**Hand-over note: countertop ultrasonic cleaner**

I visited a housewares importer who sells under several shop labels. They want a household ultrasonic cleaner: a small lidded water bath with a lift-out basket, for jewellery, nail tools and spectacles. Their customers clean these with a toothbrush today. Volume is 60,000 a year.

**Use**
- At least 0.55 L of water at working level.
- A test piece of 120 x 40 x 30 mm, 200 g, must lie fully under water in the basket and be lifted out with dry fingers.
- Tap water at up to 40 °C, with a little detergent. Timed runs of up to 8 minutes; the user sees the time left.
- Cleaning frequency 35 to 50 kHz, above hearing.
- It is worked with wet hands, and water will run down the outside.
- The lid stays with the unit and stays open by itself.

**Limits**
- Shut, no more than 230 mm front to back, 190 mm wide and 155 mm high, for the bathroom shelf.
- No more than 1.1 kg empty, with its cord. People carry it to the basin and tip it out.
- 220 to 240 V, 50 Hz, earthed CEE 7/7 socket, 60 W at most.

**Abuse**
- A hand leaning on the shut lid: 100 N.
- The open lid pushed back at its front edge while the case is held: 25 N.
- Started empty, it must switch itself off and work again afterwards.

**Approval:** IEC 60335-1.

**Price:** they want to sell at about €40, so it must leave the factory at no more than €14.

**Design reasoning**

## What the note asks for in numbers

The water weighs about 0.6 kg and the unit about 0.9 kg, so the filled cleaner presses on the bench with 15 N. A leaning hand makes that 115 N.

The worst load is the push on the open lid. The front edge is 182 mm from the hinge, so 25 N gives 4.6 Nm, and a small hinge has to hold that within a few millimetres.

Heat matters too: 50 W for 8 minutes warms 0.63 L by 50 × 480 / (0.63 × 4,190) = 9 K. Water that starts at 40 °C ends near 49 °C.

## Fitting bath, sound source and mains parts under 155 mm

The parts stack up: power board, sound source, tank, basket brim, lid. The height limit and the price settle most of the choices.

| Choice | Taken | Weighed against it | Why that loses |
|---|---|---|---|
| Sound source | one flat piezo disc, bonded on | bolted half-wave stack | 5,100 / (2 × 50,000) = 51 mm long even at 50 kHz. Only 28 mm lies between case floor and tank, so the unit grows to 161 mm |
| Heating | none | heater within 60 W | 0.55 L through 20 K takes 13 minutes, longer than a run |
| Tank | one deep draw | bent and welded sheet | 0.43 m of floor seam each, or 26 km of watertight weld a year |
| Case | moulded shells | 0.6 mm steel | weighs 4.7 kg/m² against 2.6 kg/m² for 2.5 mm ABS, and its bosses, ledge and lugs become extra parts, against the price aim |
| Open lid | rests past upright on a stop | friction hinge | extra parts, against the price aim |
| Keys | touch through a closed panel | push buttons | three openings to seal against wet hands |

The disc rings radially at 2,200 Hz·m / 52 mm = 42 kHz. It is 3 mm thick and sits under the middle of the tank. The power board's circuit isn't drawn here; it is meant to follow the disc's resonance, so that no unit needs trimming by hand.

## A tank that holds the test piece

The tank is an oval, 150 x 125 mm at the top and 51.5 mm deep. A 0.7 mm step in the wall, 8 mm below the flange, marks the fill line. Water there is 43.5 mm deep over about 146 cm², which gives 0.63 L after the rounded corners.

The blank is about 245 mm across. The tank's opening has the area of a 140 mm circle, so the draw ratio is 1.75, which one draw in stainless 304 can reach. The floor bend is 10 mm inside and the flange bend 2.5 mm, for 0.61 mm sheet.

The basket hangs by its brim from a ledge, with its floor 7.1 mm above the tank's, so the load doesn't rest on the vibrating metal. Two finger loops stand on the brim, which lies 12.6 mm above the fill line.

## Holding a vibrating tank without a leak

If the flange were screwed or glued hard to the case, the case would buzz. Instead a silicone ring of U section wraps the flange. A bead under the ledge presses it from above and a carrier from below. The legs are 2.4 mm thick. The bead takes 0.5 mm (21%); the carrier's rim is set for 0.7 mm, because it bows between its screws.

The carrier is a ring 19 mm deep on six screws. It also has four posts that meet towers in the lower shell, and the case screws run up through these towers. The shells keep a 0.3 mm gap at the seam, so a load on the lid passes through posts and towers and not through the thin lip.

## A lid that stays open, and the 25 N push

The lid opens 105°. Its weight then lies behind the pins and holds it there. A heel on the lid meets the rear face of a stop on the case, 8.6 mm below the pins. The push therefore becomes 4,550 / 8.6 = 530 N on the stop, and about 275 N on each pin.

Each pin is 5 mm acetal and carries its load about 2.5 mm out from the lug: 275 × 2.5 / 12.3 = 56 MPa, close to the yield of acetal. Two cheeks, one each side of the stop, brace the heel and leave 3.9 mm of material under the pin holes.

Shut, the lid rests on the rim. The pin holes have 0.3 mm of play, so a leaning hand loads the rim and not the hinge.

## Wet hands outside, mains inside

Three springs press on seats behind the 2.1 mm panel, which has no opening at the keys, and sense a finger through it. A three-digit display shows the time left through a smoked window.

The user touches both water and tank, so the tank is earthed: its flange runs out through the seal to an M4 stud. Floor slots let out heat and stray water, and a 6 mm fence on each side keeps low splashes off the power board.

A 60 °C cut-out lies 1 mm from the disc's edge, where a dry tank heats first.

## Pieces, materials and processes

| Piece | Material | Process | What it asks of the shape |
|---|---|---|---|
| Upper, lower shell | ABS V0 | injection moulded | draft, cored bosses and lugs, slides for side openings |
| Lid | PC, tinted | injection moulded | knuckle open below, slides for the pin holes |
| Panel; window | PC V0; PC | injection moulded | parting follows the curve |
| Carrier | ABS V0 | injection moulded | flat parting under its flange |
| Basket | PP | injection moulded | windows open downward, no slides |
| Hinge pins | acetal | injection moulded lying | shank without draft |
| Tank | stainless 304 | drawn, trimmed, passivated | sloping wall, large bends |
| Cut-out strap | stainless 304 | stamped and bent | flat foot for welds |
| Rim seal | silicone | compression moulded | parting off the sealing faces |
| Feet | EPDM | compression moulded | barb that strips out |
| Two boards | FR4 | etched, placed, soldered | 1.6 mm thick |

Bought: disc, cut-out, display, touch springs, cord with plug, strain relief, earth parts and 16 screws.

## Order of assembly

1. Fit cord, strain relief and power board to the lower shell.
2. Weld stud and strap to the tank, bond on the disc, push in and bond the cut-out, stretch on the seal.
3. Fit panel, window and control board to the upper shell.
4. Lay the tank into the upturned upper shell, fasten the earth lead, screw on the carrier.
5. Plug in the leads, press them into their forks, close the case. Drive four screws, then push in the feet; the front pair plugs the screw towers.
6. Hang in the basket, set the lid between its lugs and press in the pins.

## Check against the note

| Target | Verdict |
|---|---|
| 230 x 190 x 155 mm | met: 207 x 172 x 138 mm |
| 1.1 kg | to be tested; about 0.9 kg estimated |
| 0.55 L | met: 0.63 L at the line without a load; 0.48 L beside a solid piece of the test size |
| Test piece under water | met: 34.9 mm of water over the basket floor; the piece's corners ride up 1.5 mm, which leaves 3 mm above it |
| Spectacles | missed: 140 mm wide ones lodge about 23 mm above the basket floor, only partly covered |
| 200 g, dry fingers | to be tested: the loops stand above the water and carry 1 N each, but only about 2 mm is free behind them for a fingertip; if that is too little, they must lean inward |
| 35 to 50 kHz | to be tested; 42 kHz for the free disc |
| 60 W | to be tested; rated 50 W |
| 8 minutes from 40 °C, time shown | to be tested; the water reaches 49 °C by the sum above, or up to 52 °C beside a solid piece of the test size, but the 60 °C cut-out sits beside the warm disc |
| Lid stays on, and open | met: it is pinned, and at 105° its weight is over 20 mm behind the pins |
| 25 N on the open lid | case held: to be tested, with little margin; not held: missed, the filled unit tips at 2 to 3 N |
| 100 N on the shut lid | missed at the side, where 18 N rocks the filled unit; strength to be tested |
| Dry start | to be tested |
| Wet hands, water down the outside | to be tested, also while the bath is tipped out: the seam's 2 mm lip works only upright, and if water gets past it, the seam needs a gasket |
| CEE 7/7, IEC 60335-1 | plug met; 220 to 240 V and approval to be tested, once the power board's circuit is drawn |
| €14 | not costed; pieces, tools and labour have to be priced before release. The single bonded disc, the lid held by its weight and the untrimmed generator serve it |

Weak spots, which stay open until a change or a trial settles them:
- The hinge lugs are small. I estimate that they break at 30 to 37 N on the lid's edge. A filled case that nobody holds tips at 2 to 3 N, an empty one at less than 2 N. The lid must open until it rests on the bench behind, not on a stop; hinge and rear wall have to be reworked for that, and it needs free bench there.
- The front feet are only 63 mm apart, because they plug the towers. The filled unit rocks at about 15 × 39 / 32 = 18 N on the side of the rim, an empty one sooner. To bear a 100 N hand there, full or empty, the case must stand on a rubber ring right under the rim, with narrow gaps for air and water; the floor must widen a little for it, and floor slots and finger scoops must leave it room.
- Over years the carrier will creep. The seal's lower, dry leg may fall to about 12% squeeze at the ends. Samples aged warm must show before release whether that stays tight; if not, the carrier needs a glass-filled grade, which creeps less.
- Runs repeated in the same warm water can open the cut-out. Its opening temperature and its distance from the disc have to be set by warm runs and dry starts together.
- A solid piece of the test size displaces 0.14 L, but only 0.12 L fits between the fill line and the tank's rim. From the line, the water would rise past the seal, close to the basket's brim. The instructions must therefore ask for a level 10 mm below the line before so bulky a load, and the tank needs a second mark there, which isn't in the model yet: the piece's 0.14 L over about 146 cm² lifts the water back to the line. That leaves 0.63 - 0.15 = 0.48 L of water, which 8 minutes warm by up to 50 × 480 / (0.48 × 4,190) = 12 K, so from 40 °C it can end near 52 °C, closer to the cut-out's 60 °C.
- Spectacles 140 mm wide enter the basket but lodge about 23 mm above its floor, only partly covered. Bath, basket and case must grow 20 mm longer, to give them the room that the 120 mm test piece has now: 207 + 20 = 227 mm still fits the shelf, but adds weight. Loose pieces under about 7 mm can slip through the side windows, which must narrow to the 4 mm of the floor mesh.
- The display sits behind its window, so its top edge is hidden from steeply above; the window must reach higher. Panel and window are glued and can't be changed singly.
- Room between the disc and the tallest board parts is tight: 17.7 mm from board to disc. The parts' heights and their insulating distances have to be worked out with the circuit.

The model below still has the 105° stop, the four feet and the 207 mm length. Next:
1. Rework lid hinge and feet, then try to tip a sample, filled and empty. Release waits for both, since a spill here meets mains parts.
2. Draw the longer bath and weigh the unit again. Release waits for this too, as the large tools depend on it.

design.py (build123d, millimetres) builds the pieces and their assembly, and ends with product, the parts list, where each made piece names the folder of its shop programs. Its other words: bodies: what moves as one, the first standing still; joins: how the copies of a body hold; joints: a tree, each at 0 in the pose drawn; after: joints that move first; holds_by: the pair that keeps a setting, or hand, or load; stops: copies that meet at the end of a range; cables: drawn only; order: each copy with the way it comes from, and how far; show: about six seconds of the product at work; comes_out: pulls right out; yearly: how many are made in a year; spec: the ratings, loads, sizes and flows of such a product.

FILE: design.py
"""Countertop ultrasonic cleaner: 0.75 L, 230 V, rated 50 W, 42 kHz. The panel faces -y."""

import functools
import math

from build123d import *


# Case. Rows are z, half width, reach to the front, reach to the rear.
WALL, DRAFT = 2.5, 1
BASE, RIM, BASE_R = 3, 102, 7
FLOOR = BASE + WALL
UPPER = ((40, 85.9, 105.4, 101.6), (56, 85.7, 104.8, 100.7), (72, 83.3, 102.2, 98.5), (87, 78.3, 96.8, 94.3), (RIM, 70.8, 89.2, 87.8))
LOWER = ((BASE, 74.5, 92.8, 90), (16, 79.7, 99.3, 95.3), (29, 83.3, 103.4, 99.1), (42, 85.3, 105, 101.4), (56, 86, 105.4, 101.8))
REAR_FULLNESS = 0.7  # the plan is an ellipse in front and squarer behind
SEAM = ((-135, 50.3, 13.4), (0, 51.3, 0), (135, 38.6, 1.4))  # y, z, dip under the panel
DIP_W, SEAM_GAP = 43, 0.3
LIP_H, LIP_IN, LIP_PLAY = 2, 1.2, 0.15  # stepped lip
SCOOP, SCOOP_Y = ((2, 69, 116, 100), (15, 77.3, 126, 100), (28, 85, 130, 100)), 18  # back of the finger scoops
ARCH_AT, ARCH = (-20, -4), (50, 28.5)  # their outline from the side
VENT, VENT_X, VENT_PITCH, VENTS = (12, 2), 55, 6, 11
RIB, FENCE_X, FENCE_H = 1.5, 47, 6  # fences keep splashes from the vents off the power board
CLIP, CLIP_Z = (10, 12), 11.5  # forks that grip the leads: width and height, floor of the slot
CLIPS = {"cut-out": (-VENT_X, 15, 1.5), "disc": (VENT_X, -3, 1.5), "control": (0, -72, 1.2), "earth": (19, 80, 2.3)}  # x, y, lead's diameter
CORD_Y, CORD_Z, NICHE, NICHE_WALL = 86, 15, (22, 25), 2.2  # cord niche
BUSH_HOLE, BUSH_FLATS, CORD_D = 12, 10.8, 6.8  # panel hole of a 12 x 10.8 strain relief

# Bath. Tank, seal, carrier, well and basket are ovals about one pair of centres; radii are from these.
BATH_Y, STRAIGHT = 1.5, 25
WELL_R, WELL_WALL, LEDGE_R, LEDGE = 65.5, 2.2, 61.5, 90
MOUTH = 1.5  # a chamfer leads the basket and the lid's drips into the well
SEAL_T, SEAL_SQUEEZE, SEAL_R = 2.4, 0.5, (62, 70.8)  # legs of a U of 30 Shore A round the tank's flange
BEAD_R = WELL_R + WELL_WALL / 2  # a bead under the well and the carrier's rim press the seal here
SEAT_RIBS, SEAT_Z = (0, 25, 70, 110, 155, 180), 82.5  # ribs at each end that centre the seal
FLANGE = LEDGE - WELL_WALL - SEAL_T
TANK_R, TANK_DEPTH, TANK_T, TANK_SLOPE, FLANGE_R = 62.5, 51.5, 0.61, 2, 69
TANK_BENDS = (10, 2.5)  # inner radii at floor and flange
FILL, FILL_STEP = 8, (0.7, 2)  # the fill line is a step in the wall, so far under the flange
TANK_BOTTOM = FLANGE - TANK_DEPTH - TANK_T
ENDS = [Pos(0, BATH_Y) * Rot(Z=turn) * Pos(0, STRAIGHT / 2) for turn in (0, 180)]
REAR_END = ENDS[0]
EARTH_TAB, EARTH_W = REAR_END * Rot(Z=58) * Pos(75.5, 0), 10  # the flange runs out through the seal to the earth stud
CARRIER_Z, CARRIER_SKIRT, CARRIER_R, EAR_R, HOOK_R = 73, 64, 72, 74.7, 74.5
EAR_Z = CARRIER_Z + WALL
CARRIER_BOW = 0.2  # its rim stands so much higher, for what it gives between the screws
EARS = [end * Rot(Z=a) * Pos(EAR_R, 0) for end in ENDS for a in (50, 130)]
EARS += [Pos(0, BATH_Y) * Rot(Z=a) * Pos(EAR_R, 0) for a in (0, 180)]  # and one in the middle of each long side
POSTS, POST_Z = [(x, BATH_Y + y) for x in (-31.5, 31.5) for y in (-73, 73)], 62  # screw posts
BASKET_R, BASKET_RIM_R, BASKET_Z, BASKET_T, BASKET_CORNER, BASKET_SLOPE = 60.8, 65, 41, 1.5, 12, 4
SLOTS, SLOT_W, SLOT_R, SLOT_TOP = 36, 7, 55.5, 58
MESH, MESH_PITCH, MESH_R = 4, 6, 43
GRIP_R, GRIP_T, GRIP_W, GRIP_TOP, GRIP_BAR = 62.4, 2.2, 27, 104, 3.3  # a low finger loop on each end of the brim, against the well's wall

# Screws and feet
BOSS_D, PILOT, CLEAR = 6.4, 2.4, 3.3  # for 2.9 thread-forming screws
SMALL_BOSS_D, SMALL_PILOT, SMALL_CLEAR = 4.8, 1.85, 2.5  # for the 2.2 screws of the boards
TOWER_BORE, TOWER_WALL = 8.6, 1.6
FOOT_D, FOOT_STEM = 12, 5
FRONT_FEET = [(x, y) for x, y in POSTS if y < 0]  # they plug the screw towers
REAR_FEET = [(x, 61) for x in (-45, 45)]  # as far apart as the floor allows

# Lid. Each crown is a Bezier curve over CROWN_Y, turned about a lengthwise axis at the given height.
CROWN_Y = (-94, -75, -40, 0, 45, 80, 94)
FLANKS = ((94.5, 124.5, 144, 145, 141.5, 133, 92.5), 54.5)
BAND = ((93.5, 121, 145.5, 143, 139.5, 133, 85), 20.5)
BAND_EDGE, BAND_STEP = ((28, -95), (36, 0), (38, 90)), 0.4
LID_T, TAB_Y, TAB = 2, -87.5, (12, 8)
LID_SWELL = 1.3  # the wall thickens inward toward the hinge, to bear a push against the stop
HINGE_Y, HINGE_Z, HINGE_R, OPEN = 86.5, 112, 4.5, 105
KNUCKLE, LUG, HINGE_PLAY, PIN_HEAD = 36, 10, 0.5, 2.5
LUG_X = KNUCKLE / 2 + HINGE_PLAY
PIN_D, LUG_BORE, PIN_RIB, PIN_PLAY, CHEEK = 5, 4.95, 0.1, 0.3, 4
HEEL_L, HEEL_DROP, STOP, STOP_Z = 9.3, 1.5, (26, 5), 105  # heel and stop of the open lid
CHEEK_DROP = 8  # the cheeks run on under the pins and brace the heel, each side of the stop

# Panel. Its frame lies on the face of the control board, under the middle of the display.
PANEL_TILT = 17
PANEL = Pos(0, -86.2, 85.8) * Rot(X=90 - PANEL_TILT)
SHIELD_AT, SHIELD, SHIELD_TOP = (0, 19), (24.3, 56), 11.8
PANEL_PROUD, PANEL_SUNK, PANEL_LAND, PANEL_PLAY, GLUE = 0.7, 1.4, 2.5, 0.15, 0.1
WINDOW, WINDOW_T, WINDOW_LAND = (27, 11), 1.05, 1
KEYS = ((-7.3, -19.4), (7.3, -19.4), (0, -28.7))  # start, degas, time: the panel is smooth over these touch areas
SPRING_D, SPRING_WIRE, SPRING_FITTED = 8, 0.5, 7.4
SPRING_TAIL = (SPRING_WIRE - SPRING_D) / 2

# Electrics
BOARD_T = 1.6
CONTROL, CONTROL_Y, CONTROL_SCREWS = (44, 42), -13.5, ((-15.5, -10), (15.5, -10))
DISPLAY, DISPLAY_PINS = (22.5, 10, 6), [(2.54 * (k - 2.5), y) for y in (-3.81, 3.81) for k in range(6)]
CONTROL_PLUG = (14, -29)
POWER, POWER_Z = (90, 110), 11
POWER_SCREWS = [(x * (POWER[0] / 2 - 5), y * (POWER[1] / 2 - 5)) for x in (-1, 1) for y in (-1, 1)]
MAINS_PINS = (-17.5, 49, 7.5)  # x, y and span of the terminal block
CUT_OUT_PINS, DISC_PINS = (-31, -8, 7.92), (31, 16.5, 11.88)  # the same of two JST VH headers that face the sides
POWER_PLUG = (-20.5, -50)
DISC_D, DISC_T = 52, 3  # the disc rings radially at 2200 Hz m / 52 mm = 42 kHz
CUT_OUT, CUT_OUT_GAP = (20, 8, 4), 1  # its long side lies close beside the disc, to feel a dry tank early
STRAP_W, STRAP_T, STRAP_R, STRAP_TIP, STRAP_FOOT = 10, 0.38, 0.5, 2.5, 12  # tip and foot end so far from the cut-out's middle
PLUG_D, PLUG_L = 39.5, 62

UP = (Align.CENTER, Align.CENTER, Align.MIN)
DOWN = (Align.CENTER, Align.CENTER, Align.MAX)


def lean(height, angle=DRAFT):
    return height * math.tan(math.radians(angle))


def plan(z, half, front, rear):
    points = []
    for k in range(32):
        c, s = math.sin(-k * math.pi / 16), math.cos(k * math.pi / 16)
        n = 2 + REAR_FULLNESS * ((1 + s) / 2) ** 2
        r = (abs(c) ** n + abs(s) ** n) ** (-1 / n)
        points.append((half * r * c, (rear if s > 0 else front) * r * s, z))
    return Wire([Edge.make_spline(points, periodic=True, parameters=list(range(33)))])


@functools.cache
def egg(rows, inset=0):
    """The smooth body through the rows, or one that lies so far inside it."""
    plans = []
    for k, row in enumerate(rows):
        a, b = rows[max(k - 1, 0)], rows[min(k + 1, len(rows) - 1)]
        plans.append(plan(row[0], *(row[i] - inset * math.hypot(1, (b[i] - a[i]) / (b[0] - a[0])) for i in (1, 2, 3))))
    return Solid.make_loft(plans)


@functools.cache
def below_seam(rise=0):
    sections = []
    for y, z, dip in SEAM:
        z += rise
        with BuildLine() as section:
            Spline([(x * DIP_W, z - share * dip) for x, share in ((-1, 0), (-0.56, 0.7), (0, 1), (0.56, 0.7), (1, 0))], tangents=((1, 0), (1, 0)))
            Polyline((DIP_W, z), (130, z), (130, -40), (-130, -40), (-130, z), (-DIP_W, z))
        sections.append(Plane.XZ.offset(-y) * section.wire())
    return Solid.make_loft(sections)


def oval(section):
    """Carries a section, drawn as radius and height in the XZ plane, round the bath."""
    with BuildPart() as ring:
        start = section.moved(Pos(0, BATH_Y + STRAIGHT / 2))
        revolve(start, Axis((0, BATH_Y + STRAIGHT / 2, 0), (0, 0, 1)), 180)
        extrude(start, STRAIGHT, dir=(0, -1, 0))
        add(ring.part.rotate(Axis((0, BATH_Y, 0), (0, 0, 1)), 180))
    return ring.part


def profile(points, radii=None):
    with BuildSketch(Plane.XZ) as sketch:
        Polygon(*points, align=None)
        for k, radius in (radii or {}).items():
            fillet(sketch.vertices().sort_by_distance((*points[k], 0))[0], radius)
    return sketch.sketch.face()


def block(x, y, z, size, height, taper=DRAFT):
    """A drafted block that stands on x, y, z."""
    with BuildPart() as part:
        with BuildSketch(Plane.XY.offset(z)):
            with Locations((x, y)):
                Rectangle(*size)
        extrude(amount=height, taper=taper)
    return part.part


def boss(d, pilot, height):
    """A screw boss along +z from its mouth."""
    with BuildPart() as part:
        Cone(d / 2, d / 2 + lean(height, 0.6), height, align=UP)
        Cone(pilot / 2, pilot / 2 - lean(height, 0.6), height, align=UP, mode=Mode.SUBTRACT)
    return part.part


def shield(inset):
    """The panel's outline in its own frame, as a prism that runs level to the front."""
    with BuildPart() as prism:
        with BuildSketch(Plane.XY.offset(-1)):
            with Locations(SHIELD_AT):
                Ellipse(SHIELD[0] - inset, SHIELD[1] - inset)
        extrude(amount=60, dir=(0, -lean(1, PANEL_TILT), 1))
        split(bisect_by=Plane.XZ.offset(inset - SHIELD_TOP))
    return prism.part


def face_of_case(inset):
    return PANEL.inverse() * egg(UPPER, inset)


def lug():
    x, foot = LUG_X + LUG / 2, 80
    rise = HINGE_Z - foot
    with BuildPart() as part:
        with BuildSketch(Plane.YZ):
            with Locations((HINGE_Y, HINGE_Z)):
                Circle(HINGE_R)
                Trapezoid(2 * (HINGE_R + lean(rise)), rise, 90 - DRAFT, align=(Align.CENTER, Align.MAX))
        extrude(amount=2 * x)
        add(block(x, HINGE_Y, foot, (LUG + 2 * lean(rise), 20), rise + 10), mode=Mode.INTERSECT)
    return part.part


def pin_hole(d, x0, x1):
    return Solid.make_cylinder(d / 2, x1 - x0, Plane((x0, HINGE_Y, HINGE_Z), z_dir=(1, 0, 0)))


def make_upper_shell():
    under = LEDGE - WELL_WALL
    turn = math.radians(OPEN)
    stop_y = HINGE_Y + HEEL_L * math.cos(turn) - HEEL_DROP * math.sin(turn)  # where the heel's tip lands
    seat = SEAL_R[1] + 0.1
    with BuildPart() as ribs:
        with Locations(*[end * Rot(Z=a) for end in ENDS for a in SEAT_RIBS]):
            add(block(seat - 0.5, 0, RIM, (7, RIB), SEAT_Z - RIM, 0.6))
        add(oval(profile([(0, SEAT_Z), (seat + 1, SEAT_Z), (seat + 0.1, SEAT_Z + 1.5), (seat, under), (0, under)])), mode=Mode.SUBTRACT)
    with BuildSketch(Plane.XZ) as bead:
        with Locations((BEAD_R, under + 1 - SEAL_SQUEEZE)):
            Circle(1)
    with BuildPart() as room:
        add(egg(UPPER, WALL))
        split(bisect_by=Plane.XY.offset(RIM - WELL_WALL), keep=Keep.BOTTOM)
        add(oval(profile([(0, under), (WELL_R + WELL_WALL, under), (WELL_R + WELL_WALL + lean(RIM - under), RIM), (0, RIM)])), mode=Mode.SUBTRACT)
        add([ribs.part, oval(bead.sketch.face())], mode=Mode.SUBTRACT)
        for ear in EARS:  # bosses for the carrier, each tied to the wall
            add(ear * Pos(Z=EAR_Z) * boss(BOSS_D, PILOT, RIM - EAR_Z), mode=Mode.SUBTRACT)
            add(ear * block(10, 0, RIM, (15, 1.6), EAR_Z + 3 - RIM, 0.6), mode=Mode.SUBTRACT)
    with BuildPart() as shell:
        add(egg(UPPER))
        add(oval(profile([(0, RIM - MOUTH), (WELL_R, RIM - MOUTH), (WELL_R + MOUTH, RIM), (0, RIM)])), mode=Mode.SUBTRACT)
        add([lug(), mirror(lug(), Plane.YZ, mode=Mode.PRIVATE)])
        add(block(0, stop_y - STOP[1] / 2, RIM - 2, STOP, STOP_Z - RIM + 2, 0))
        add(room.part, mode=Mode.SUBTRACT)
        for side in (-1, 1):  # the lugs are cored from below
            add(block(side * (LUG_X + LUG / 2), HINGE_Y, 80, (LUG - 4, 5), HINGE_Z - 84, 0.6), mode=Mode.SUBTRACT)
        add(pin_hole(LUG_BORE, -40, 40), mode=Mode.SUBTRACT)
        add(oval(profile([(0, under - 1), (LEDGE_R, under - 1), (LEDGE_R, LEDGE), (WELL_R, LEDGE), (WELL_R + lean(STOP_Z + 1 - LEDGE), STOP_Z + 1), (0, STOP_Z + 1)], {3: 0.5})), mode=Mode.SUBTRACT)
        add(below_seam(SEAM_GAP), mode=Mode.SUBTRACT)
        add(egg(UPPER, LIP_IN - LIP_PLAY) & below_seam(LIP_H + SEAM_GAP), mode=Mode.SUBTRACT)
        add(PANEL * shield(-PANEL_PLAY) - egg(UPPER, PANEL_SUNK + GLUE), mode=Mode.SUBTRACT)
        add(PANEL * shield(PANEL_LAND), mode=Mode.SUBTRACT)
    return shell.part


def tub(inset):
    """The lower shell's outside, or what lies so far inside it."""
    with BuildPart() as scoops:
        with BuildSketch(Plane.YZ):
            with Locations(ARCH_AT):
                Ellipse(ARCH[0] + inset, ARCH[1] + inset)
        extrude(amount=100, both=True)
        add(Pos(0, SCOOP_Y) * egg(SCOOP, inset), mode=Mode.SUBTRACT)
    with BuildPart() as body:
        add(egg(LOWER, inset))
        if inset:
            split(bisect_by=Plane.XY.offset(BASE + inset))
        fillet(body.faces().sort_by(Axis.Z)[0].edges(), BASE_R - inset)
        add(scoops.part, mode=Mode.SUBTRACT)
        skin = inset / WALL * NICHE_WALL
        add(block(0, CORD_Y + 20 - lean(CORD_Z), 0, (NICHE[0] + 2 * skin, 40 + 2 * skin), NICHE[1] + skin), mode=Mode.SUBTRACT)
    return body.part


NICHE_FACE = Pos(0, CORD_Y, CORD_Z) * Rot(X=-90 - DRAFT)


def bush_hole(z0, z1):
    with BuildPart() as hole:
        with BuildSketch(Plane.XZ.offset(-CORD_Y - z0)):
            with Locations((0, CORD_Z)):
                Circle(BUSH_HOLE / 2)
                Rectangle(BUSH_HOLE + 1, BUSH_FLATS, mode=Mode.INTERSECT)
        extrude(amount=z0 - z1)
    return hole.part


def make_lower_shell():
    tower, narrowing = POST_Z - BASE, lean(POST_Z - BASE, 0.6)
    with BuildPart() as shell:
        add(tub(0) & below_seam())
        add((egg(UPPER, LIP_IN) & below_seam(LIP_H)) - below_seam(-0.5))
        add(tub(WALL), mode=Mode.SUBTRACT)
        with Locations(*[(x, y, BASE) for x, y in POSTS]):  # screw towers
            with Locations((0, 0, 1)):
                Cone(TOWER_BORE / 2 + TOWER_WALL, TOWER_BORE / 2 + TOWER_WALL - narrowing, tower - 1, align=UP)
            Cone(TOWER_BORE / 2, TOWER_BORE / 2 - narrowing, tower - WALL, align=UP, mode=Mode.SUBTRACT)
            Cylinder(CLEAR / 2, tower, align=UP, mode=Mode.SUBTRACT)
        with Locations(*[Pos(x, y, POWER_Z) * Rot(X=180) for x, y in POWER_SCREWS]):
            add(boss(SMALL_BOSS_D, SMALL_PILOT, POWER_Z - FLOOR))
        add([block(side * FENCE_X, 0, FLOOR, (RIB, POWER[1]), FENCE_H) for side in (-1, 1)])
        for x, y, d in CLIPS.values():
            add(block(x, y, FLOOR, (CLIP[0], RIB), CLIP[1], 0.6))
            add(block(x, y, CLIP_Z, (d - 0.2, 2 * RIB), CLIP[1], -0.6), mode=Mode.SUBTRACT)
        with BuildSketch():
            with GridLocations(2 * VENT_X, VENT_PITCH, 2, VENTS):
                SlotOverall(*VENT)
            with Locations(*REAR_FEET):
                Circle(TOWER_BORE / 2)
        extrude(amount=FLOOR + 1, mode=Mode.SUBTRACT)
        add(bush_hole(-4, 1), mode=Mode.SUBTRACT)
    return shell.part


@functools.cache
def barrel(crown, inset=0, swell=0):
    heights, axis = crown
    curve = Edge.make_bezier(*[(0, y, axis - z) for y, z in zip(CROWN_Y, heights)])
    insets = [inset + swell * min(max(k - 8, 0) / 5, 1) for k in range(17)]  # the swell grows from the top to the rear
    points = [curve @ (k / 16) + (curve % (k / 16)).rotate(Axis.X, 90) * insets[k] for k in range(17)]
    a, b = points[0], points[-1]
    outline = Wire([Edge.make_spline(points), *Wire.make_polygon([b, (0, b.Y, 0), (0, a.Y, 0), a], close=False).edges()])
    return Pos(Z=axis) * Solid.revolve(Face(outline), 360, Axis.Y)


def dome(inset, swell=0):
    return (barrel(FLANKS, inset) & barrel(BAND, inset + BAND_STEP, swell)) & Pos(Z=RIM - 2) * Solid.make_box(200, 200, 50, Plane((-100, -100, 0)))


LID_END = HINGE_Y - HINGE_R - 0.7


def make_lid():
    with BuildPart() as band:
        with BuildSketch(Plane.XY.offset(RIM - 1)):
            with BuildLine():
                ThreePointArc(*BAND_EDGE)
                Polyline(BAND_EDGE[0], (0, BAND_EDGE[0][1]), (0, BAND_EDGE[2][1]), BAND_EDGE[2])
            make_face()
            mirror(about=Plane.YZ)
        extrude(amount=50)
        add(barrel(BAND), mode=Mode.INTERSECT)
    with BuildPart() as tab:  # an oval thumb pad that runs out as a lip
        with BuildSketch(Plane.XY.offset(RIM - 1)):
            with Locations((0, TAB_Y)):
                Ellipse(*TAB)
        extrude(amount=20)
        add(barrel(BAND, -0.8).fuse(Solid.make_box(40, 40, RIM + LID_T, Plane((-20, TAB_Y - 20, 0)))), mode=Mode.INTERSECT)
    with BuildPart() as knuckle:
        with BuildSketch(Plane.YZ):
            with Locations((HINGE_Y, HINGE_Z)):
                Circle(HINGE_R)
                Polygon((0, LID_T), (-16, LID_T), (-16, -CHEEK_DROP), (0, -CHEEK_DROP), (HEEL_L, -HEEL_DROP), align=None)  # the neck and its cheeks
                Polygon((0, -HEEL_DROP), (HEEL_L, -HEEL_DROP), (HEEL_L, 0.3), (0, HINGE_R - 0.5), align=None)  # the heel
        extrude(amount=KNUCKLE, both=True)
        add(block(0, HINGE_Y, RIM, (KNUCKLE + 2 * lean(HINGE_Z - RIM), 50), 20), mode=Mode.INTERSECT)
    with BuildPart() as hollow:  # the knuckle is open below
        with BuildSketch(Plane.YZ):
            with Locations((HINGE_Y, HINGE_Z)):
                Circle(HINGE_R - LID_T)
                Polygon((0, 0), (-20, 0), (-20, -12), (10, -12), (10, -HEEL_DROP), (0, -HEEL_DROP), align=None)
                Rectangle(HINGE_R - LID_T, HEEL_DROP, align=(Align.MIN, Align.MAX))
        extrude(amount=KNUCKLE, both=True)
        add(block(0, HINGE_Y, RIM - 2, (KNUCKLE - 2 * CHEEK + 2 * lean(12), 50), 20), mode=Mode.INTERSECT)
    with BuildPart() as lid:
        add(dome(0))
        add([band.part, tab.part])
        split(bisect_by=Plane.XZ.offset(-LID_END))
        add(knuckle.part)
        add(dome(LID_T, LID_SWELL), mode=Mode.SUBTRACT)
        add(hollow.part, mode=Mode.SUBTRACT)
        add(pin_hole(PIN_D + PIN_PLAY, -KNUCKLE, -KNUCKLE / 2 + CHEEK + 1), mode=Mode.SUBTRACT)
        add(pin_hole(PIN_D + PIN_PLAY, KNUCKLE / 2 - CHEEK - 1, KNUCKLE), mode=Mode.SUBTRACT)
        split(bisect_by=Plane.XY.offset(RIM))
    return lid.part

def make_hinge_pin():
    with BuildPart() as pin:
        Cylinder(HINGE_R, PIN_HEAD, align=UP)
        fillet(pin.edges().sort_by(Axis.Z)[-1], 1.8)
        Cylinder(PIN_D / 2, LUG + HINGE_PLAY + CHEEK + 0.5, align=DOWN)
        chamfer(pin.edges().sort_by(Axis.Z)[0], 0.5)
        with PolarLocations(PIN_D / 2 + PIN_RIB - 0.3, 4):  # crush ribs take up the scatter of the lug's bore
            Cylinder(0.3, LUG - 2, align=DOWN)
    return pin.part


def window(inset):
    with BuildPart() as prism:
        with BuildSketch():
            RectangleRounded(WINDOW[0] - 2 * inset, WINDOW[1] - 2 * inset, 0.8)
        extrude(amount=20)
    return prism.part

def make_panel():
    with BuildPart() as behind:
        add(face_of_case(PANEL_SUNK))
        with Locations(*CONTROL_SCREWS):  # bosses for the control board
            add(boss(SMALL_BOSS_D, SMALL_PILOT, 15), mode=Mode.SUBTRACT)
        with Locations(*[(x, y, SPRING_FITTED) for x, y in KEYS]):  # seats of the touch springs
            add(boss(SPRING_D + 0.4, SPRING_D - 2.2, 5), mode=Mode.SUBTRACT)
    with BuildPart() as panel:
        add(face_of_case(-PANEL_PROUD) & shield(0))
        add(behind.part, mode=Mode.SUBTRACT)
        add(window(0) - face_of_case(WINDOW_T + GLUE - PANEL_PROUD), mode=Mode.SUBTRACT)
        add(window(WINDOW_LAND), mode=Mode.SUBTRACT)
    return panel.part


def make_window():
    with BuildPart() as pane:
        add(window(0.1) & face_of_case(-PANEL_PROUD))
        add(face_of_case(WINDOW_T - PANEL_PROUD), mode=Mode.SUBTRACT)
    return pane.part


def tank_form(t, reach):
    """Section of all that lies above a face of the tank: the wet one at t = 0, the outer one at t = TANK_T."""
    top, floor, mark = FLANGE - t, FLANGE - TANK_DEPTH - t, FLANGE - FILL - t / 5
    wall = [(TANK_R + t - lean(top - z, TANK_SLOPE) - step, z) for z, step in ((floor, FILL_STEP[0]), (mark - FILL_STEP[1], FILL_STEP[0]), (mark, 0), (top, 0))]
    hollow, round_ = TANK_BENDS[1] + t, TANK_BENDS[1] + TANK_T - t
    return profile([(0, floor), *wall, (reach, top), (reach, FLANGE + 20), (0, FLANGE + 20)], {1: TANK_BENDS[0] + t, 2: round_, 3: hollow, 4: round_})


def make_tank():
    with BuildPart() as tank:
        add(oval((tank_form(TANK_T, FLANGE_R) - tank_form(0, FLANGE_R)).face()))
        with BuildSketch(Plane(Pos(Z=FLANGE) * EARTH_TAB)):
            with Locations((-2, 0)):
                RectangleRounded(14, EARTH_W, 2)
        extrude(amount=-TANK_T)
    return tank.part


def make_seal():
    """It is stretched over the flange's edge. Its upper leg fills the gap under the ledge, so that no dirt lodges there."""
    (inner, outer), heel, top, bottom = SEAL_R, BEAD_R - 1.2, FLANGE + SEAL_T, FLANGE - TANK_T - SEAL_T
    with BuildPart() as seal:
        add(oval(profile([(inner, FLANGE - 1), (inner + 1, FLANGE - 1), (heel, FLANGE), (heel, bottom), (outer, bottom), (outer, top), (inner, top)], {4: 0.5, 5: 0.5})))
        add(make_tank(), mode=Mode.SUBTRACT)
    return seal.part


def make_carrier():
    top, half = FLANGE - TANK_T - SEAL_T + SEAL_SQUEEZE + CARRIER_BOW, WALL / 2
    with BuildPart() as carrier:
        with Locations(*[(x, y, POST_Z) for x, y in POSTS]):
            Cone(BOSS_D / 2 - 0.2, BOSS_D / 2, CARRIER_Z - POST_Z, align=UP)
        add(oval(profile([(BEAD_R - half, CARRIER_Z), (BEAD_R - half + 0.2, CARRIER_SKIRT), (BEAD_R + half - 0.2, CARRIER_SKIRT), (BEAD_R + half, CARRIER_Z), (CARRIER_R, CARRIER_Z),
                          (CARRIER_R, EAR_Z), (BEAD_R + half, EAR_Z), (BEAD_R + half - 0.2, top), (BEAD_R - half + 0.2, top)], {6: 0.8, 7: 0.9, 8: 0.9})))
        with Locations(*[(x, y, POST_Z) for x, y in POSTS]):
            Cone(PILOT / 2, PILOT / 2 - lean(CARRIER_Z - POST_Z, 0.6), CARRIER_Z - POST_Z, align=UP, mode=Mode.SUBTRACT)
        for ear in EARS:
            with BuildSketch(Plane.XY.offset(CARRIER_Z)):
                with Locations(ear * Pos(-2, 0)):
                    RectangleRounded(11, 14, 1.5)
                with Locations(ear):
                    Circle(CLEAR / 2, mode=Mode.SUBTRACT)
            extrude(amount=WALL)
            add([ear * block(-3, y, EAR_Z, (10, 1.8), 6) for y in (-5, 5)])
        with BuildSketch(Plane.XY.offset(CARRIER_Z)):  # a hook that keeps the earth lead from the screw towers
            with Locations(REAR_END * Pos(0, HOOK_R)):
                RectangleRounded(8, 7, 1)
                Circle(1.25, mode=Mode.SUBTRACT)
                Rectangle(1.8, 4, align=(Align.CENTER, Align.MIN), mode=Mode.SUBTRACT)
        extrude(amount=WALL)
    return carrier.part


def make_cut_out_strap():
    """Spot welded under the tank by its foot, on the side away from the disc; the cut-out is pushed under its arm."""
    side, deep = CUT_OUT[1] / 2 + STRAP_T / 2, CUT_OUT[2] + STRAP_T / 2
    with BuildPart() as strap:
        with BuildSketch(Plane.YZ):
            with BuildLine():
                FilletPolyline((-STRAP_TIP, -deep), (side, -deep), (side, -STRAP_T / 2), (STRAP_FOOT, -STRAP_T / 2), radius=STRAP_R + STRAP_T / 2)
            trace(line_width=STRAP_T)
        extrude(amount=STRAP_W / 2, both=True)
    return strap.part


def basket_form(t, reach):
    """Section of all that lies above the basket's outside (t = 0), or above a face so far inside it."""
    r, brim, floor = BASKET_R - t, LEDGE + t, BASKET_Z + t
    points = [(0, floor), (r - lean(brim - floor, BASKET_SLOPE), floor), (r, brim), (reach, brim), (reach, RIM), (0, RIM)]
    return profile(points, {1: BASKET_CORNER - t, 2: 0.5 + t})


def basket_slots():
    """Windows at even steps round the basket's corner, each open downward."""
    with BuildLine() as half:
        CenterArc((0, -STRAIGHT / 2), SLOT_R, -90, 90)
        Line((SLOT_R, -STRAIGHT / 2), (SLOT_R, STRAIGHT / 2))
        CenterArc((0, STRAIGHT / 2), SLOT_R, 0, 90)
    slots = []
    for k in range(1, SLOTS, 2):
        spot = half.wire() @ (k / SLOTS)
        centre = Vector(0, max(-STRAIGHT / 2, min(STRAIGHT / 2, spot.Y)))
        frame = Plane(spot + Vector(0, BATH_Y), x_dir=spot - centre, z_dir=(0, 0, 1))
        slots.append(frame * block(5, 0, BASKET_Z - 1, (10, SLOT_W + 0.6), SLOT_TOP - BASKET_Z + 1, 2))
    return slots + [slot.mirror(Plane.YZ) for slot in slots]


def finger_holes():
    """Each is open downward through the brim."""
    return [end * block(0, BASKET_R + 5.1, LEDGE - 1, (GRIP_W - 2 * GRIP_BAR, 10), GRIP_TOP - GRIP_BAR - LEDGE + 1, 2) for end in ENDS]


def make_basket():
    slots, steps = basket_slots(), range(-9, 10)
    meshes = [(i * MESH_PITCH, BATH_Y + j * MESH_PITCH) for i in steps for j in steps
              if (i or j) and math.hypot(i * MESH_PITCH, max(abs(j) * MESH_PITCH - STRAIGHT / 2, 0)) < MESH_R]
    with BuildPart() as loop:
        add(block(0, GRIP_R, LEDGE + 1, (GRIP_W, GRIP_T), GRIP_TOP - LEDGE - 1, 0.6))
        fillet(loop.edges().group_by(Axis.Z)[-1].filter_by(Axis.Y), GRIP_BAR)
    with BuildPart() as basket:
        add(oval((basket_form(0, BASKET_RIM_R) - basket_form(BASKET_T, BASKET_RIM_R)).face()))
        add([end * loop.part for end in ENDS])
        add(slots + finger_holes(), mode=Mode.SUBTRACT)
        with BuildSketch(Plane.XY.offset(BASKET_Z - 1)):
            with Locations(*meshes):
                Rectangle(MESH, MESH)
        extrude(amount=BASKET_T + 2, mode=Mode.SUBTRACT)
    return basket.part


def make_foot():
    with BuildPart() as foot:
        Cylinder(FOOT_D / 2, BASE, align=UP)
        fillet(foot.edges().sort_by(Axis.Z)[0], 1)
        Cylinder(TOWER_BORE / 2 + 0.15, BASE + FOOT_STEM / 2, align=UP)  # a barbed plug
        with Locations((0, 0, BASE + FOOT_STEM / 2)):
            Cone(TOWER_BORE / 2 + 0.35, TOWER_BORE / 2 - 0.4, FOOT_STEM / 2, align=UP)
        with Locations((0, 0, BASE)):
            Cylinder(2.25, FOOT_STEM, align=UP, mode=Mode.SUBTRACT)
    return foot.part


def make_control_board():
    with BuildPart() as board:
        with BuildSketch():
            with Locations((0, CONTROL_Y)):
                RectangleRounded(*CONTROL, 2)
            with Locations(*CONTROL_SCREWS):
                Circle(SMALL_CLEAR / 2, mode=Mode.SUBTRACT)
            with Locations(*DISPLAY_PINS, *[(x, y + SPRING_TAIL) for x, y in KEYS]):
                Circle(0.4, mode=Mode.SUBTRACT)
        extrude(amount=BOARD_T)
    return board.part


def make_power_board():
    with BuildPart() as board:
        with BuildSketch():
            RectangleRounded(*POWER, 2)
            with Locations(*POWER_SCREWS):
                Circle(SMALL_CLEAR / 2, mode=Mode.SUBTRACT)
        extrude(amount=BOARD_T)
    return board.part


# Bought parts


def make_disc():
    with BuildPart() as disc:
        Cylinder(DISC_D / 2, DISC_T, align=DOWN)
    return disc.part


def make_cut_out():
    with BuildPart() as switch:
        Box(*CUT_OUT, align=DOWN)
        fillet(switch.edges().filter_by(Axis.X), 1)
    return switch.part


def make_display():
    with BuildPart() as display:
        Box(*DISPLAY, align=UP)
        with Locations(*DISPLAY_PINS):
            Cylinder(0.25, BOARD_T + 1.2, align=DOWN)
    return display.part


def make_touch_spring():
    with BuildPart() as spring:
        Cylinder(SPRING_D / 2, SPRING_FITTED, align=UP)
        Cylinder(SPRING_D / 2 - SPRING_WIRE, SPRING_FITTED - SPRING_WIRE, align=UP, mode=Mode.SUBTRACT)
        with Locations((0, SPRING_TAIL)):
            Cylinder(0.45 * SPRING_WIRE, BOARD_T + 1, align=DOWN)
    return spring.part


def make_screw(d, length, head, high):
    with BuildPart() as screw:
        Cylinder(head / 2, high, align=UP)
        fillet(screw.edges().sort_by(Axis.Z)[-1], 0.4 * high)
        Cylinder(d / 2, length, align=DOWN)
        chamfer(screw.edges().sort_by(Axis.Z)[0], 0.35 * d)
        for turn in (0, 90):
            with Locations(Pos(Z=high) * Rot(Z=turn)):
                Box(0.55 * head, 0.2 * d, 0.6 * high, align=DOWN, mode=Mode.SUBTRACT)
    return screw.part


def make_stud():
    with BuildPart() as stud:
        Cylinder(2.75, 1, align=UP)
        Cylinder(2, 10, align=UP)
    return stud.part


def make_terminal():
    with BuildPart() as terminal:
        with BuildSketch():
            Circle(4)
            Rectangle(7, 2.8, align=(Align.MIN, Align.CENTER))
            Circle(2.15, mode=Mode.SUBTRACT)
        extrude(amount=0.75)
        with BuildSketch(Plane.YZ.offset(6.5)):
            with Locations((0, 1.65)):
                Circle(2.15)
                Circle(0.9, mode=Mode.SUBTRACT)
        extrude(amount=10.5)
    return terminal.part


def make_washer():
    with BuildPart() as washer:
        Cylinder(3.8, 0.9, align=UP)
        Cylinder(2.05, 0.9, align=UP, mode=Mode.SUBTRACT)
        with Locations((0, -2)):
            Box(0.4, 4, 0.9, align=UP, mode=Mode.SUBTRACT)
    return washer.part


def make_nut():
    with BuildPart() as nut:
        with BuildSketch():
            RegularPolygon(3.5, 6, major_radius=False)
        extrude(amount=3.2)
        Cylinder(3.3, 5, align=UP)
        Cylinder(2, 5, align=UP, mode=Mode.SUBTRACT)
    return nut.part


def make_strain_relief():
    with BuildPart() as bush:
        Cylinder(BUSH_HOLE / 2 - 0.1, 2.3, align=DOWN)
        with Locations((0, 0, -2.3)):
            Cone(BUSH_HOLE / 2 - 0.9, BUSH_HOLE / 2 + 0.5, 7.3, align=DOWN)  # snaps behind the wall
        Box(20, BUSH_FLATS - 0.4, 30, mode=Mode.INTERSECT)
        with BuildSketch():
            Circle(7.5)
            Rectangle(16, 13.2, mode=Mode.INTERSECT)
        extrude(amount=6.4)
        Cylinder(CORD_D / 2, 30, mode=Mode.SUBTRACT)
    return bush.part


def make_plug():
    """CEE 7/7: nose 36.8, pins 4.8 x 19 at 19 centres."""
    with BuildPart() as plug:
        with BuildSketch():
            Circle(18.4)
            with GridLocations(36.8, 1, 2, 1):
                Rectangle(5, 5.4, mode=Mode.SUBTRACT)
            with GridLocations(1, 42, 1, 2):
                Rectangle(9, 10, mode=Mode.SUBTRACT)
        extrude(amount=17.5)
        with BuildSketch(Plane.XY.offset(17.5)):
            Circle(PLUG_D / 2)
        extrude(amount=4)
        with BuildSketch(Plane.XY.offset(21.5)):
            Circle(PLUG_D / 2)
        with BuildSketch(Plane.XY.offset(38)):
            RectangleRounded(22, 15, 6)
        loft()
        Cone(7, CORD_D / 2 + 1, PLUG_L, align=UP)
        with Locations((0, 10)):
            Cylinder(2.6, 16, align=UP, mode=Mode.SUBTRACT)
        with GridLocations(19, 1, 2, 1):
            Cylinder(2.4, 19, align=DOWN)
    return plug.part


def point(place, x=0, y=0, z=0):
    return [round(v, 2) for v in (place * Pos(x, y, z)).position]


def lead(d, colour, *path):
    return {"d": d, "finish": colour + " plastic", "through": [["case", list(at), list(way)] for at, way in path]}


def side_entry(pins, k):
    """Where a lead meets its contact in a header that faces the side."""
    return (pins[0] + math.copysign(5, pins[0]), pins[1] + k * pins[2], POWER_Z + BOARD_T + 3.5)


def in_clip(name, k=0):
    x, y, d = CLIPS[name]
    return (x, y, CLIP_Z + (k + 0.5) * d)


FLIP = Rot(X=180)
UNDER_TANK = Pos(0, BATH_Y, TANK_BOTTOM)
CUT_OUT_AT = UNDER_TANK * Rot(Z=90) * Pos(0, DISC_D / 2 + CUT_OUT_GAP + CUT_OUT[1] / 2)
EARTH = Pos(Z=FLANGE - TANK_T) * EARTH_TAB * Rot(Z=95) * FLIP
PLUG_AT = Pos(125, 140, PLUG_D / 2) * Rot(Y=-90)

if __name__ == "__main__":
    pin, foot, spring = make_hinge_pin(), make_foot(), make_touch_spring()
    long_screw, short_screw, small_screw = make_screw(2.9, 13, 5.5, 2.4), make_screw(2.9, 9.5, 5.5, 2.4), make_screw(2.2, 6.5, 4.2, 1.8)
    assembly = Compound(children=[
        make_lower_shell(),  # Lower shell-1
        make_upper_shell(),  # Upper shell-1
        make_lid(),  # Lid-1
        *[Pos(side * (LUG_X + LUG + 0.1), HINGE_Y, HINGE_Z) * Rot(Y=90 * side) * pin for side in (-1, 1)],  # Hinge pin
        PANEL * make_panel(),  # Panel-1
        PANEL * make_window(),  # Window-1
        make_tank(),  # Tank-1
        make_seal(),  # Rim seal-1
        make_carrier(),  # Tank carrier-1
        make_basket(),  # Basket-1
        *[Pos(x, y) * foot for x, y in FRONT_FEET + REAR_FEET],  # Foot
        PANEL * Pos(Z=-BOARD_T) * make_control_board(),  # Control board-1
        PANEL * make_display(),  # LED display-1
        *[PANEL * Pos(x, y) * spring for x, y in KEYS],  # Touch spring
        Pos(Z=POWER_Z) * make_power_board(),  # Power board-1
        UNDER_TANK * make_disc(),  # Transducer-1
        CUT_OUT_AT * make_cut_out(),  # Thermal cut-out-1
        CUT_OUT_AT * make_cut_out_strap(),  # Cut-out strap-1
        EARTH * make_stud(),  # Earth stud-1
        EARTH * Pos(Z=1) * make_terminal(),  # Earth terminal-1
        EARTH * Pos(Z=1.75) * make_washer(),  # Spring washer-1
        EARTH * Pos(Z=2.65) * make_nut(),  # Earth nut-1
        NICHE_FACE * make_strain_relief(),  # Strain relief-1
        PLUG_AT * make_plug(),  # Mains plug-1
        *[ear * Pos(Z=CARRIER_Z) * FLIP * long_screw for ear in EARS],  # Carrier screw
        *[Pos(x, y, POST_Z - WALL) * FLIP * short_screw for x, y in POSTS],  # Case screw
        *[Pos(x, y, POWER_Z + BOARD_T) * small_screw for x, y in POWER_SCREWS],  # Board screw
        *[PANEL * Pos(x, y, -BOARD_T) * FLIP * small_screw for x, y in CONTROL_SCREWS],  # Panel screw
    ])


def copies(name, count):
    return [f"{name}-{k + 1}" for k in range(count)]


def made(name, material, finish):
    return {name: {"folder": name.lower().replace(" ", "_").replace("-", "_"), "material": material, "finish": finish}}


OUT = [round(v, 4) for v in Plane(PANEL).z_dir]
IN = [-v for v in OUT]
RISE, FALL, FRONT, REAR = (0, 0, 1), (0, 0, -1), (0, -1, 0), (0, 1, 0)
CORD_END = (0, CORD_Y - 12, CORD_Z)

product = {
    "name": "Ultrasonic cleaner",
    "yearly": 60000,
    "pieces": {
        **made("Lower shell", "ABS V0", "white plastic"),
        **made("Upper shell", "ABS V0", "white plastic"),
        **made("Lid", "PC", "#00b0dc clear plastic"),
        **made("Hinge pin", "acetal (POM)", "white plastic"),
        **made("Panel", "PC V0", "#0c0c0e plastic"),
        **made("Window", "PC", "#2a3150 clear plastic"),
        **made("Tank", "stainless steel 304", "stainless steel"),
        **made("Rim seal", "silicone", "#f0f0ec rubber"),
        **made("Tank carrier", "ABS V0", "white plastic"),
        **made("Basket", "PP", "white plastic"),
        **made("Foot", "rubber EPDM", "#f0f0ec rubber"),
        **made("Control board", "FR4", "black"),
        **made("Power board", "FR4", "green"),
        **made("Cut-out strap", "stainless steel 304", "stainless steel"),
        "Touch spring": {"bought": "touch-key spring 8 x 10 free length, tinned wire 0.5, with a flat spiral head and a solder tail", "material": "spring steel", "finish": "tin", "grams": 0.3},
        "LED display": {"bought": "LED display, 3 digits of 7 mm, common cathode, blue, 3 V 10 mA", "material": "epoxy", "finish": "#20284a plastic", "grams": 2},
        "Transducer": {"bought": "piezo transducer disc PZT-4 52 x 3, 42 kHz, 7.5 nF, 0.3 to 1 kohm on a filled tank, 50 W, both electrodes on one face", "material": "ceramic", "finish": "silver", "grams": 48},
        "Thermal cut-out": {"bought": "bimetal thermal cut-out, insulated case 20 x 8 x 4, opens at 60 C, 250 V 5 A", "material": "PBT", "finish": "white plastic", "grams": 2},
        "Earth stud": {"bought": "weld stud M4 x 10, ISO 13918 PT, stainless A2", "material": "stainless steel 304", "finish": "stainless steel", "grams": 1,
                       "threads": [{"male": True, "d": 4, "pitch": 0.7, "from": [0, 0, 2], "to": [0, 0, 10]}]},
        "Earth terminal": {"bought": "insulated crimp eyelet for an M4 stud, 0.75 mm2", "material": "copper, tinned", "finish": "tin", "grams": 0.6},
        "Spring washer": {"bought": "spring lock washer M4, DIN 127 B, 4.1 x 7.6 x 0.9", "material": "spring steel", "finish": "zinc steel", "grams": 0.2},
        "Earth nut": {"bought": "ISO10511 M4"},
        "Strain relief": {"bought": "strain relief bushing, hole 12 x 10.8, round cord 6.8", "material": "pa6", "finish": "black plastic", "grams": 1.4},
        "Mains plug": {"bought": "moulded earthed mains plug CEE 7/7, 250 V 10 A, on 1.5 m of H05VV-F 3G0.75", "material": "pvc", "finish": "black plastic", "grams": 140},
        "Carrier screw": {"bought": "TAPPING 2.9x13"},
        "Case screw": {"bought": "TAPPING 2.9x9.5"},
        "Board screw": {"bought": "TAPPING 2.2x6.5"},
        "Panel screw": {"bought": "TAPPING 2.2x6.5"},
    },
    "bodies": {"case": ["Lower shell-1"], "lid": ["Lid-1"], "basket": ["Basket-1"]},
    "joins": [
        ["Panel-1", "Upper shell-1", "glue"],
        ["Window-1", "Panel-1", "glue"],
        ["Transducer-1", "Tank-1", "glue"],
        ["Thermal cut-out-1", "Tank-1", "glue"],
        ["Cut-out strap-1", "Tank-1", "weld"],  # spot welds
        ["Earth stud-1", "Tank-1", "weld"],
        ["LED display-1", "Control board-1", "solder"],
        ["Strain relief-1", "Lower shell-1", "snap"],
        *[[name, "Control board-1", "solder"] for name in copies("Touch spring", 3)],
        *[[name, "Upper shell-1", "press"] for name in copies("Hinge pin", 2)],  # on crush ribs
        *[[name, "Lower shell-1", "press"] for name in copies("Foot", 4)],
    ],
    "joints": [
        {"name": "lid", "type": "hinge", "on": "case", "moves": "lid", "at": [0, HINGE_Y, HINGE_Z], "axis": [-1, 0, 0], "range": [0, OPEN], "holds_by": "hand"},
        # The basket only hangs by its brim and is lifted out freely
        {"name": "basket", "type": "slide", "on": "case", "moves": "basket", "at": [0, BATH_Y, LEDGE], "axis": RISE, "range": [0, 70], "comes_out": True, "holds_by": "hand", "after": {"lid": OPEN}},
    ],
    "stops": [{"joint": "lid", "at": at, "between": ["Lid-1", "Upper shell-1"]} for at in (0, OPEN)],

    "cables": [  # each set of leads has its own side of the case and its own fork; the loops let the shells be wired apart; their plugs are left out
        # The cord is 1.5 m long
        lead(CORD_D, "black", (point(PLUG_AT, z=PLUG_L), (-1, 0, 0)), ((25, 135, 10), (-1, -0.3, 0)), ((0, CORD_Y + 12, CORD_Z), FRONT), (CORD_END, FRONT)),
        *[lead(2.3, colour, (CORD_END, FRONT), ((MAINS_PINS[0] + k * MAINS_PINS[2], MAINS_PINS[1] + 4, POWER_Z + BOARD_T + 3.5), FRONT)) for k, colour in enumerate(("brown", "blue"))],  # live, neutral
        lead(2.3, "green and yellow", (CORD_END, FRONT), ((10, 66, 14), (1, 0, 0)), (in_clip("earth"), REAR), ((19, 89, 26), RISE), ((0, 91, 34), (-1, 0, 0)), ((-20, 89, 44), RISE), ((0, 90, 52), (1, 0, 0.3)),
             ((6, 89, 60), (-0.5, 0, 1)), (point(REAR_END, 0, HOOK_R, CARRIER_Z + 1), RISE), ((10, 89, 83), (1, 0, 0)), (point(EARTH, 17, 0, 2.65), list(-Plane(EARTH).x_dir))),  # earth, the longest core
        *[lead(1.5, "white", (point(CUT_OUT_AT, -CUT_OUT[0] / 2, 4 * k - 2, -2), FRONT), ((-46, -19 + 3 * k, 31), (-1, 0, 0)), ((-66, 14, 34 + 2 * k), REAR), ((-64, 40, 32 + 2 * k), (0.3, 1, -0.5)), ((-55, 46, 20 + 2 * k), FALL),
               (in_clip("cut-out", k), FRONT), ((-56 + 3 * k, 4, 15), FRONT), (side_entry(CUT_OUT_PINS, k), (1, 0, 0))) for k in (0, 1)],
        *[lead(1.5, colour, (point(UNDER_TANK, 14 - 9 * k, 15 + 3 * k, -DISC_T), (1, 0, -1)), ((40, 14 + 3 * k, 28.5), (1, 0, 0)), ((66, -8, 30 + 2 * k), FRONT), ((58, -32, 21 + 2 * k), FALL),
               (in_clip("disc", k), REAR), ((55 + 2 * k, 8 + 10 * k, 15), REAR), (side_entry(DISC_PINS, k), (-1, 0, 0))) for k, colour in enumerate(("red", "black"))],
        *[lead(1.2, colour, ((POWER_PLUG[0] + 2.5 * k, POWER_PLUG[1], POWER_Z + BOARD_T + 9.8), RISE), ((-10 + k, -59, 24 + k), (1, -1, -1)), (in_clip("control", k + 1), FRONT), ((-14, -85, 20 + 2 * k), (-1, 0, 1)),
               ((-6, -89, 35 + 2 * k), (1, 0.3, 0.3)), ((12 + 2 * k, -78, 47), (0.3, 0, 1)), (point(PANEL, CONTROL_PLUG[0] + 2 * k, CONTROL_PLUG[1], -BOARD_T - 8), OUT))
          for k, colour in ((-1, "red"), (0, "black"), (1, "yellow"))],  # 5 V, 0 V, run
    ],
    "order": [
        {"group": "base", "steps": [
            {"put": ["Lower shell-1"]},
            {"put": ["Mains plug-1"], "from": RISE, "travel": 30},  # its cord is threaded through the hole, and the bush is closed round it
            {"put": ["Strain relief-1"], "from": [0, 1, 0], "travel": 30},
            {"put": ["Power board-1"], "from": RISE, "travel": 60},
            {"put": copies("Board screw", 4), "from": RISE, "travel": 60}]},
        {"group": "bath", "steps": [
            {"put": ["Tank-1"]},
            {"put": ["Earth stud-1", "Cut-out strap-1"], "from": FALL, "travel": 20},
            {"put": ["Transducer-1"], "from": FALL, "travel": 20},
            {"put": ["Thermal cut-out-1"], "from": FRONT, "travel": 30},
            {"put": ["Rim seal-1"], "from": RISE, "travel": 20}]},  # hooked over the earth tab, then stretched round the flange
        {"group": "controls", "steps": [
            {"put": ["Control board-1"]},
            {"put": ["LED display-1", *copies("Touch spring", 3)], "from": OUT, "travel": 20}]},
        {"group": "top", "steps": [
            {"put": ["Upper shell-1"]},
            {"put": ["Panel-1"], "from": OUT, "travel": 30},
            {"put": ["Window-1"], "from": OUT, "travel": 20},
            {"put": ["@controls"], "path": [[round(2 * v, 2) for v in IN], [0, 0, -70]]},
            {"put": copies("Panel screw", 2), "from": IN, "travel": 20},
            {"put": ["@bath"], "from": FALL, "travel": 70},
            {"put": ["Earth terminal-1"], "from": FALL, "travel": 50},  # crimped on the cord's earth core; the base stands beside
            {"put": ["Spring washer-1"], "from": FALL, "travel": 50},
            {"put": ["Earth nut-1"], "from": FALL, "travel": 50},
            {"put": ["Tank carrier-1"], "from": FALL, "travel": 70},
            {"put": copies("Carrier screw", len(EARS)), "from": FALL, "travel": 50}]},
        {"put": ["@base"]},
        # Before the case is closed, disc, cut-out and control board are plugged in, and their leads pressed into the forks
        {"put": ["@top"], "from": RISE, "travel": 50},
        {"put": copies("Case screw", 4), "from": FALL, "travel": 70},
        {"put": copies("Foot", 4), "from": FALL, "travel": 15},
        {"put": ["Basket-1"], "from": RISE, "travel": 80},
        {"put": ["Lid-1"], "from": RISE, "travel": 30},
        {"put": ["Hinge pin-1"], "from": [-1, 0, 0], "travel": 25},
        {"put": ["Hinge pin-2"], "from": [1, 0, 0], "travel": 25},
    ],
    "spec": {"volts": 230, "watts": 50, "grams": 850,
             "loads": [{"joint": "lid", "newtons": 25}, {"on": "Lid-1", "newtons": 100, "way": FALL, "at": [0, 0, 138]}]},  # the open lid pushed back; a hand on the shut one
    "show": [
        {"move": {"lid": OPEN}, "seconds": 1.2},
        {"move": {"basket": 60}, "seconds": 1},
        {"move": {"basket": 0}, "seconds": 1},
        {"move": {"lid": 0}, "seconds": 1.2},
        {"light": True, "seconds": 1.6},
    ],
}
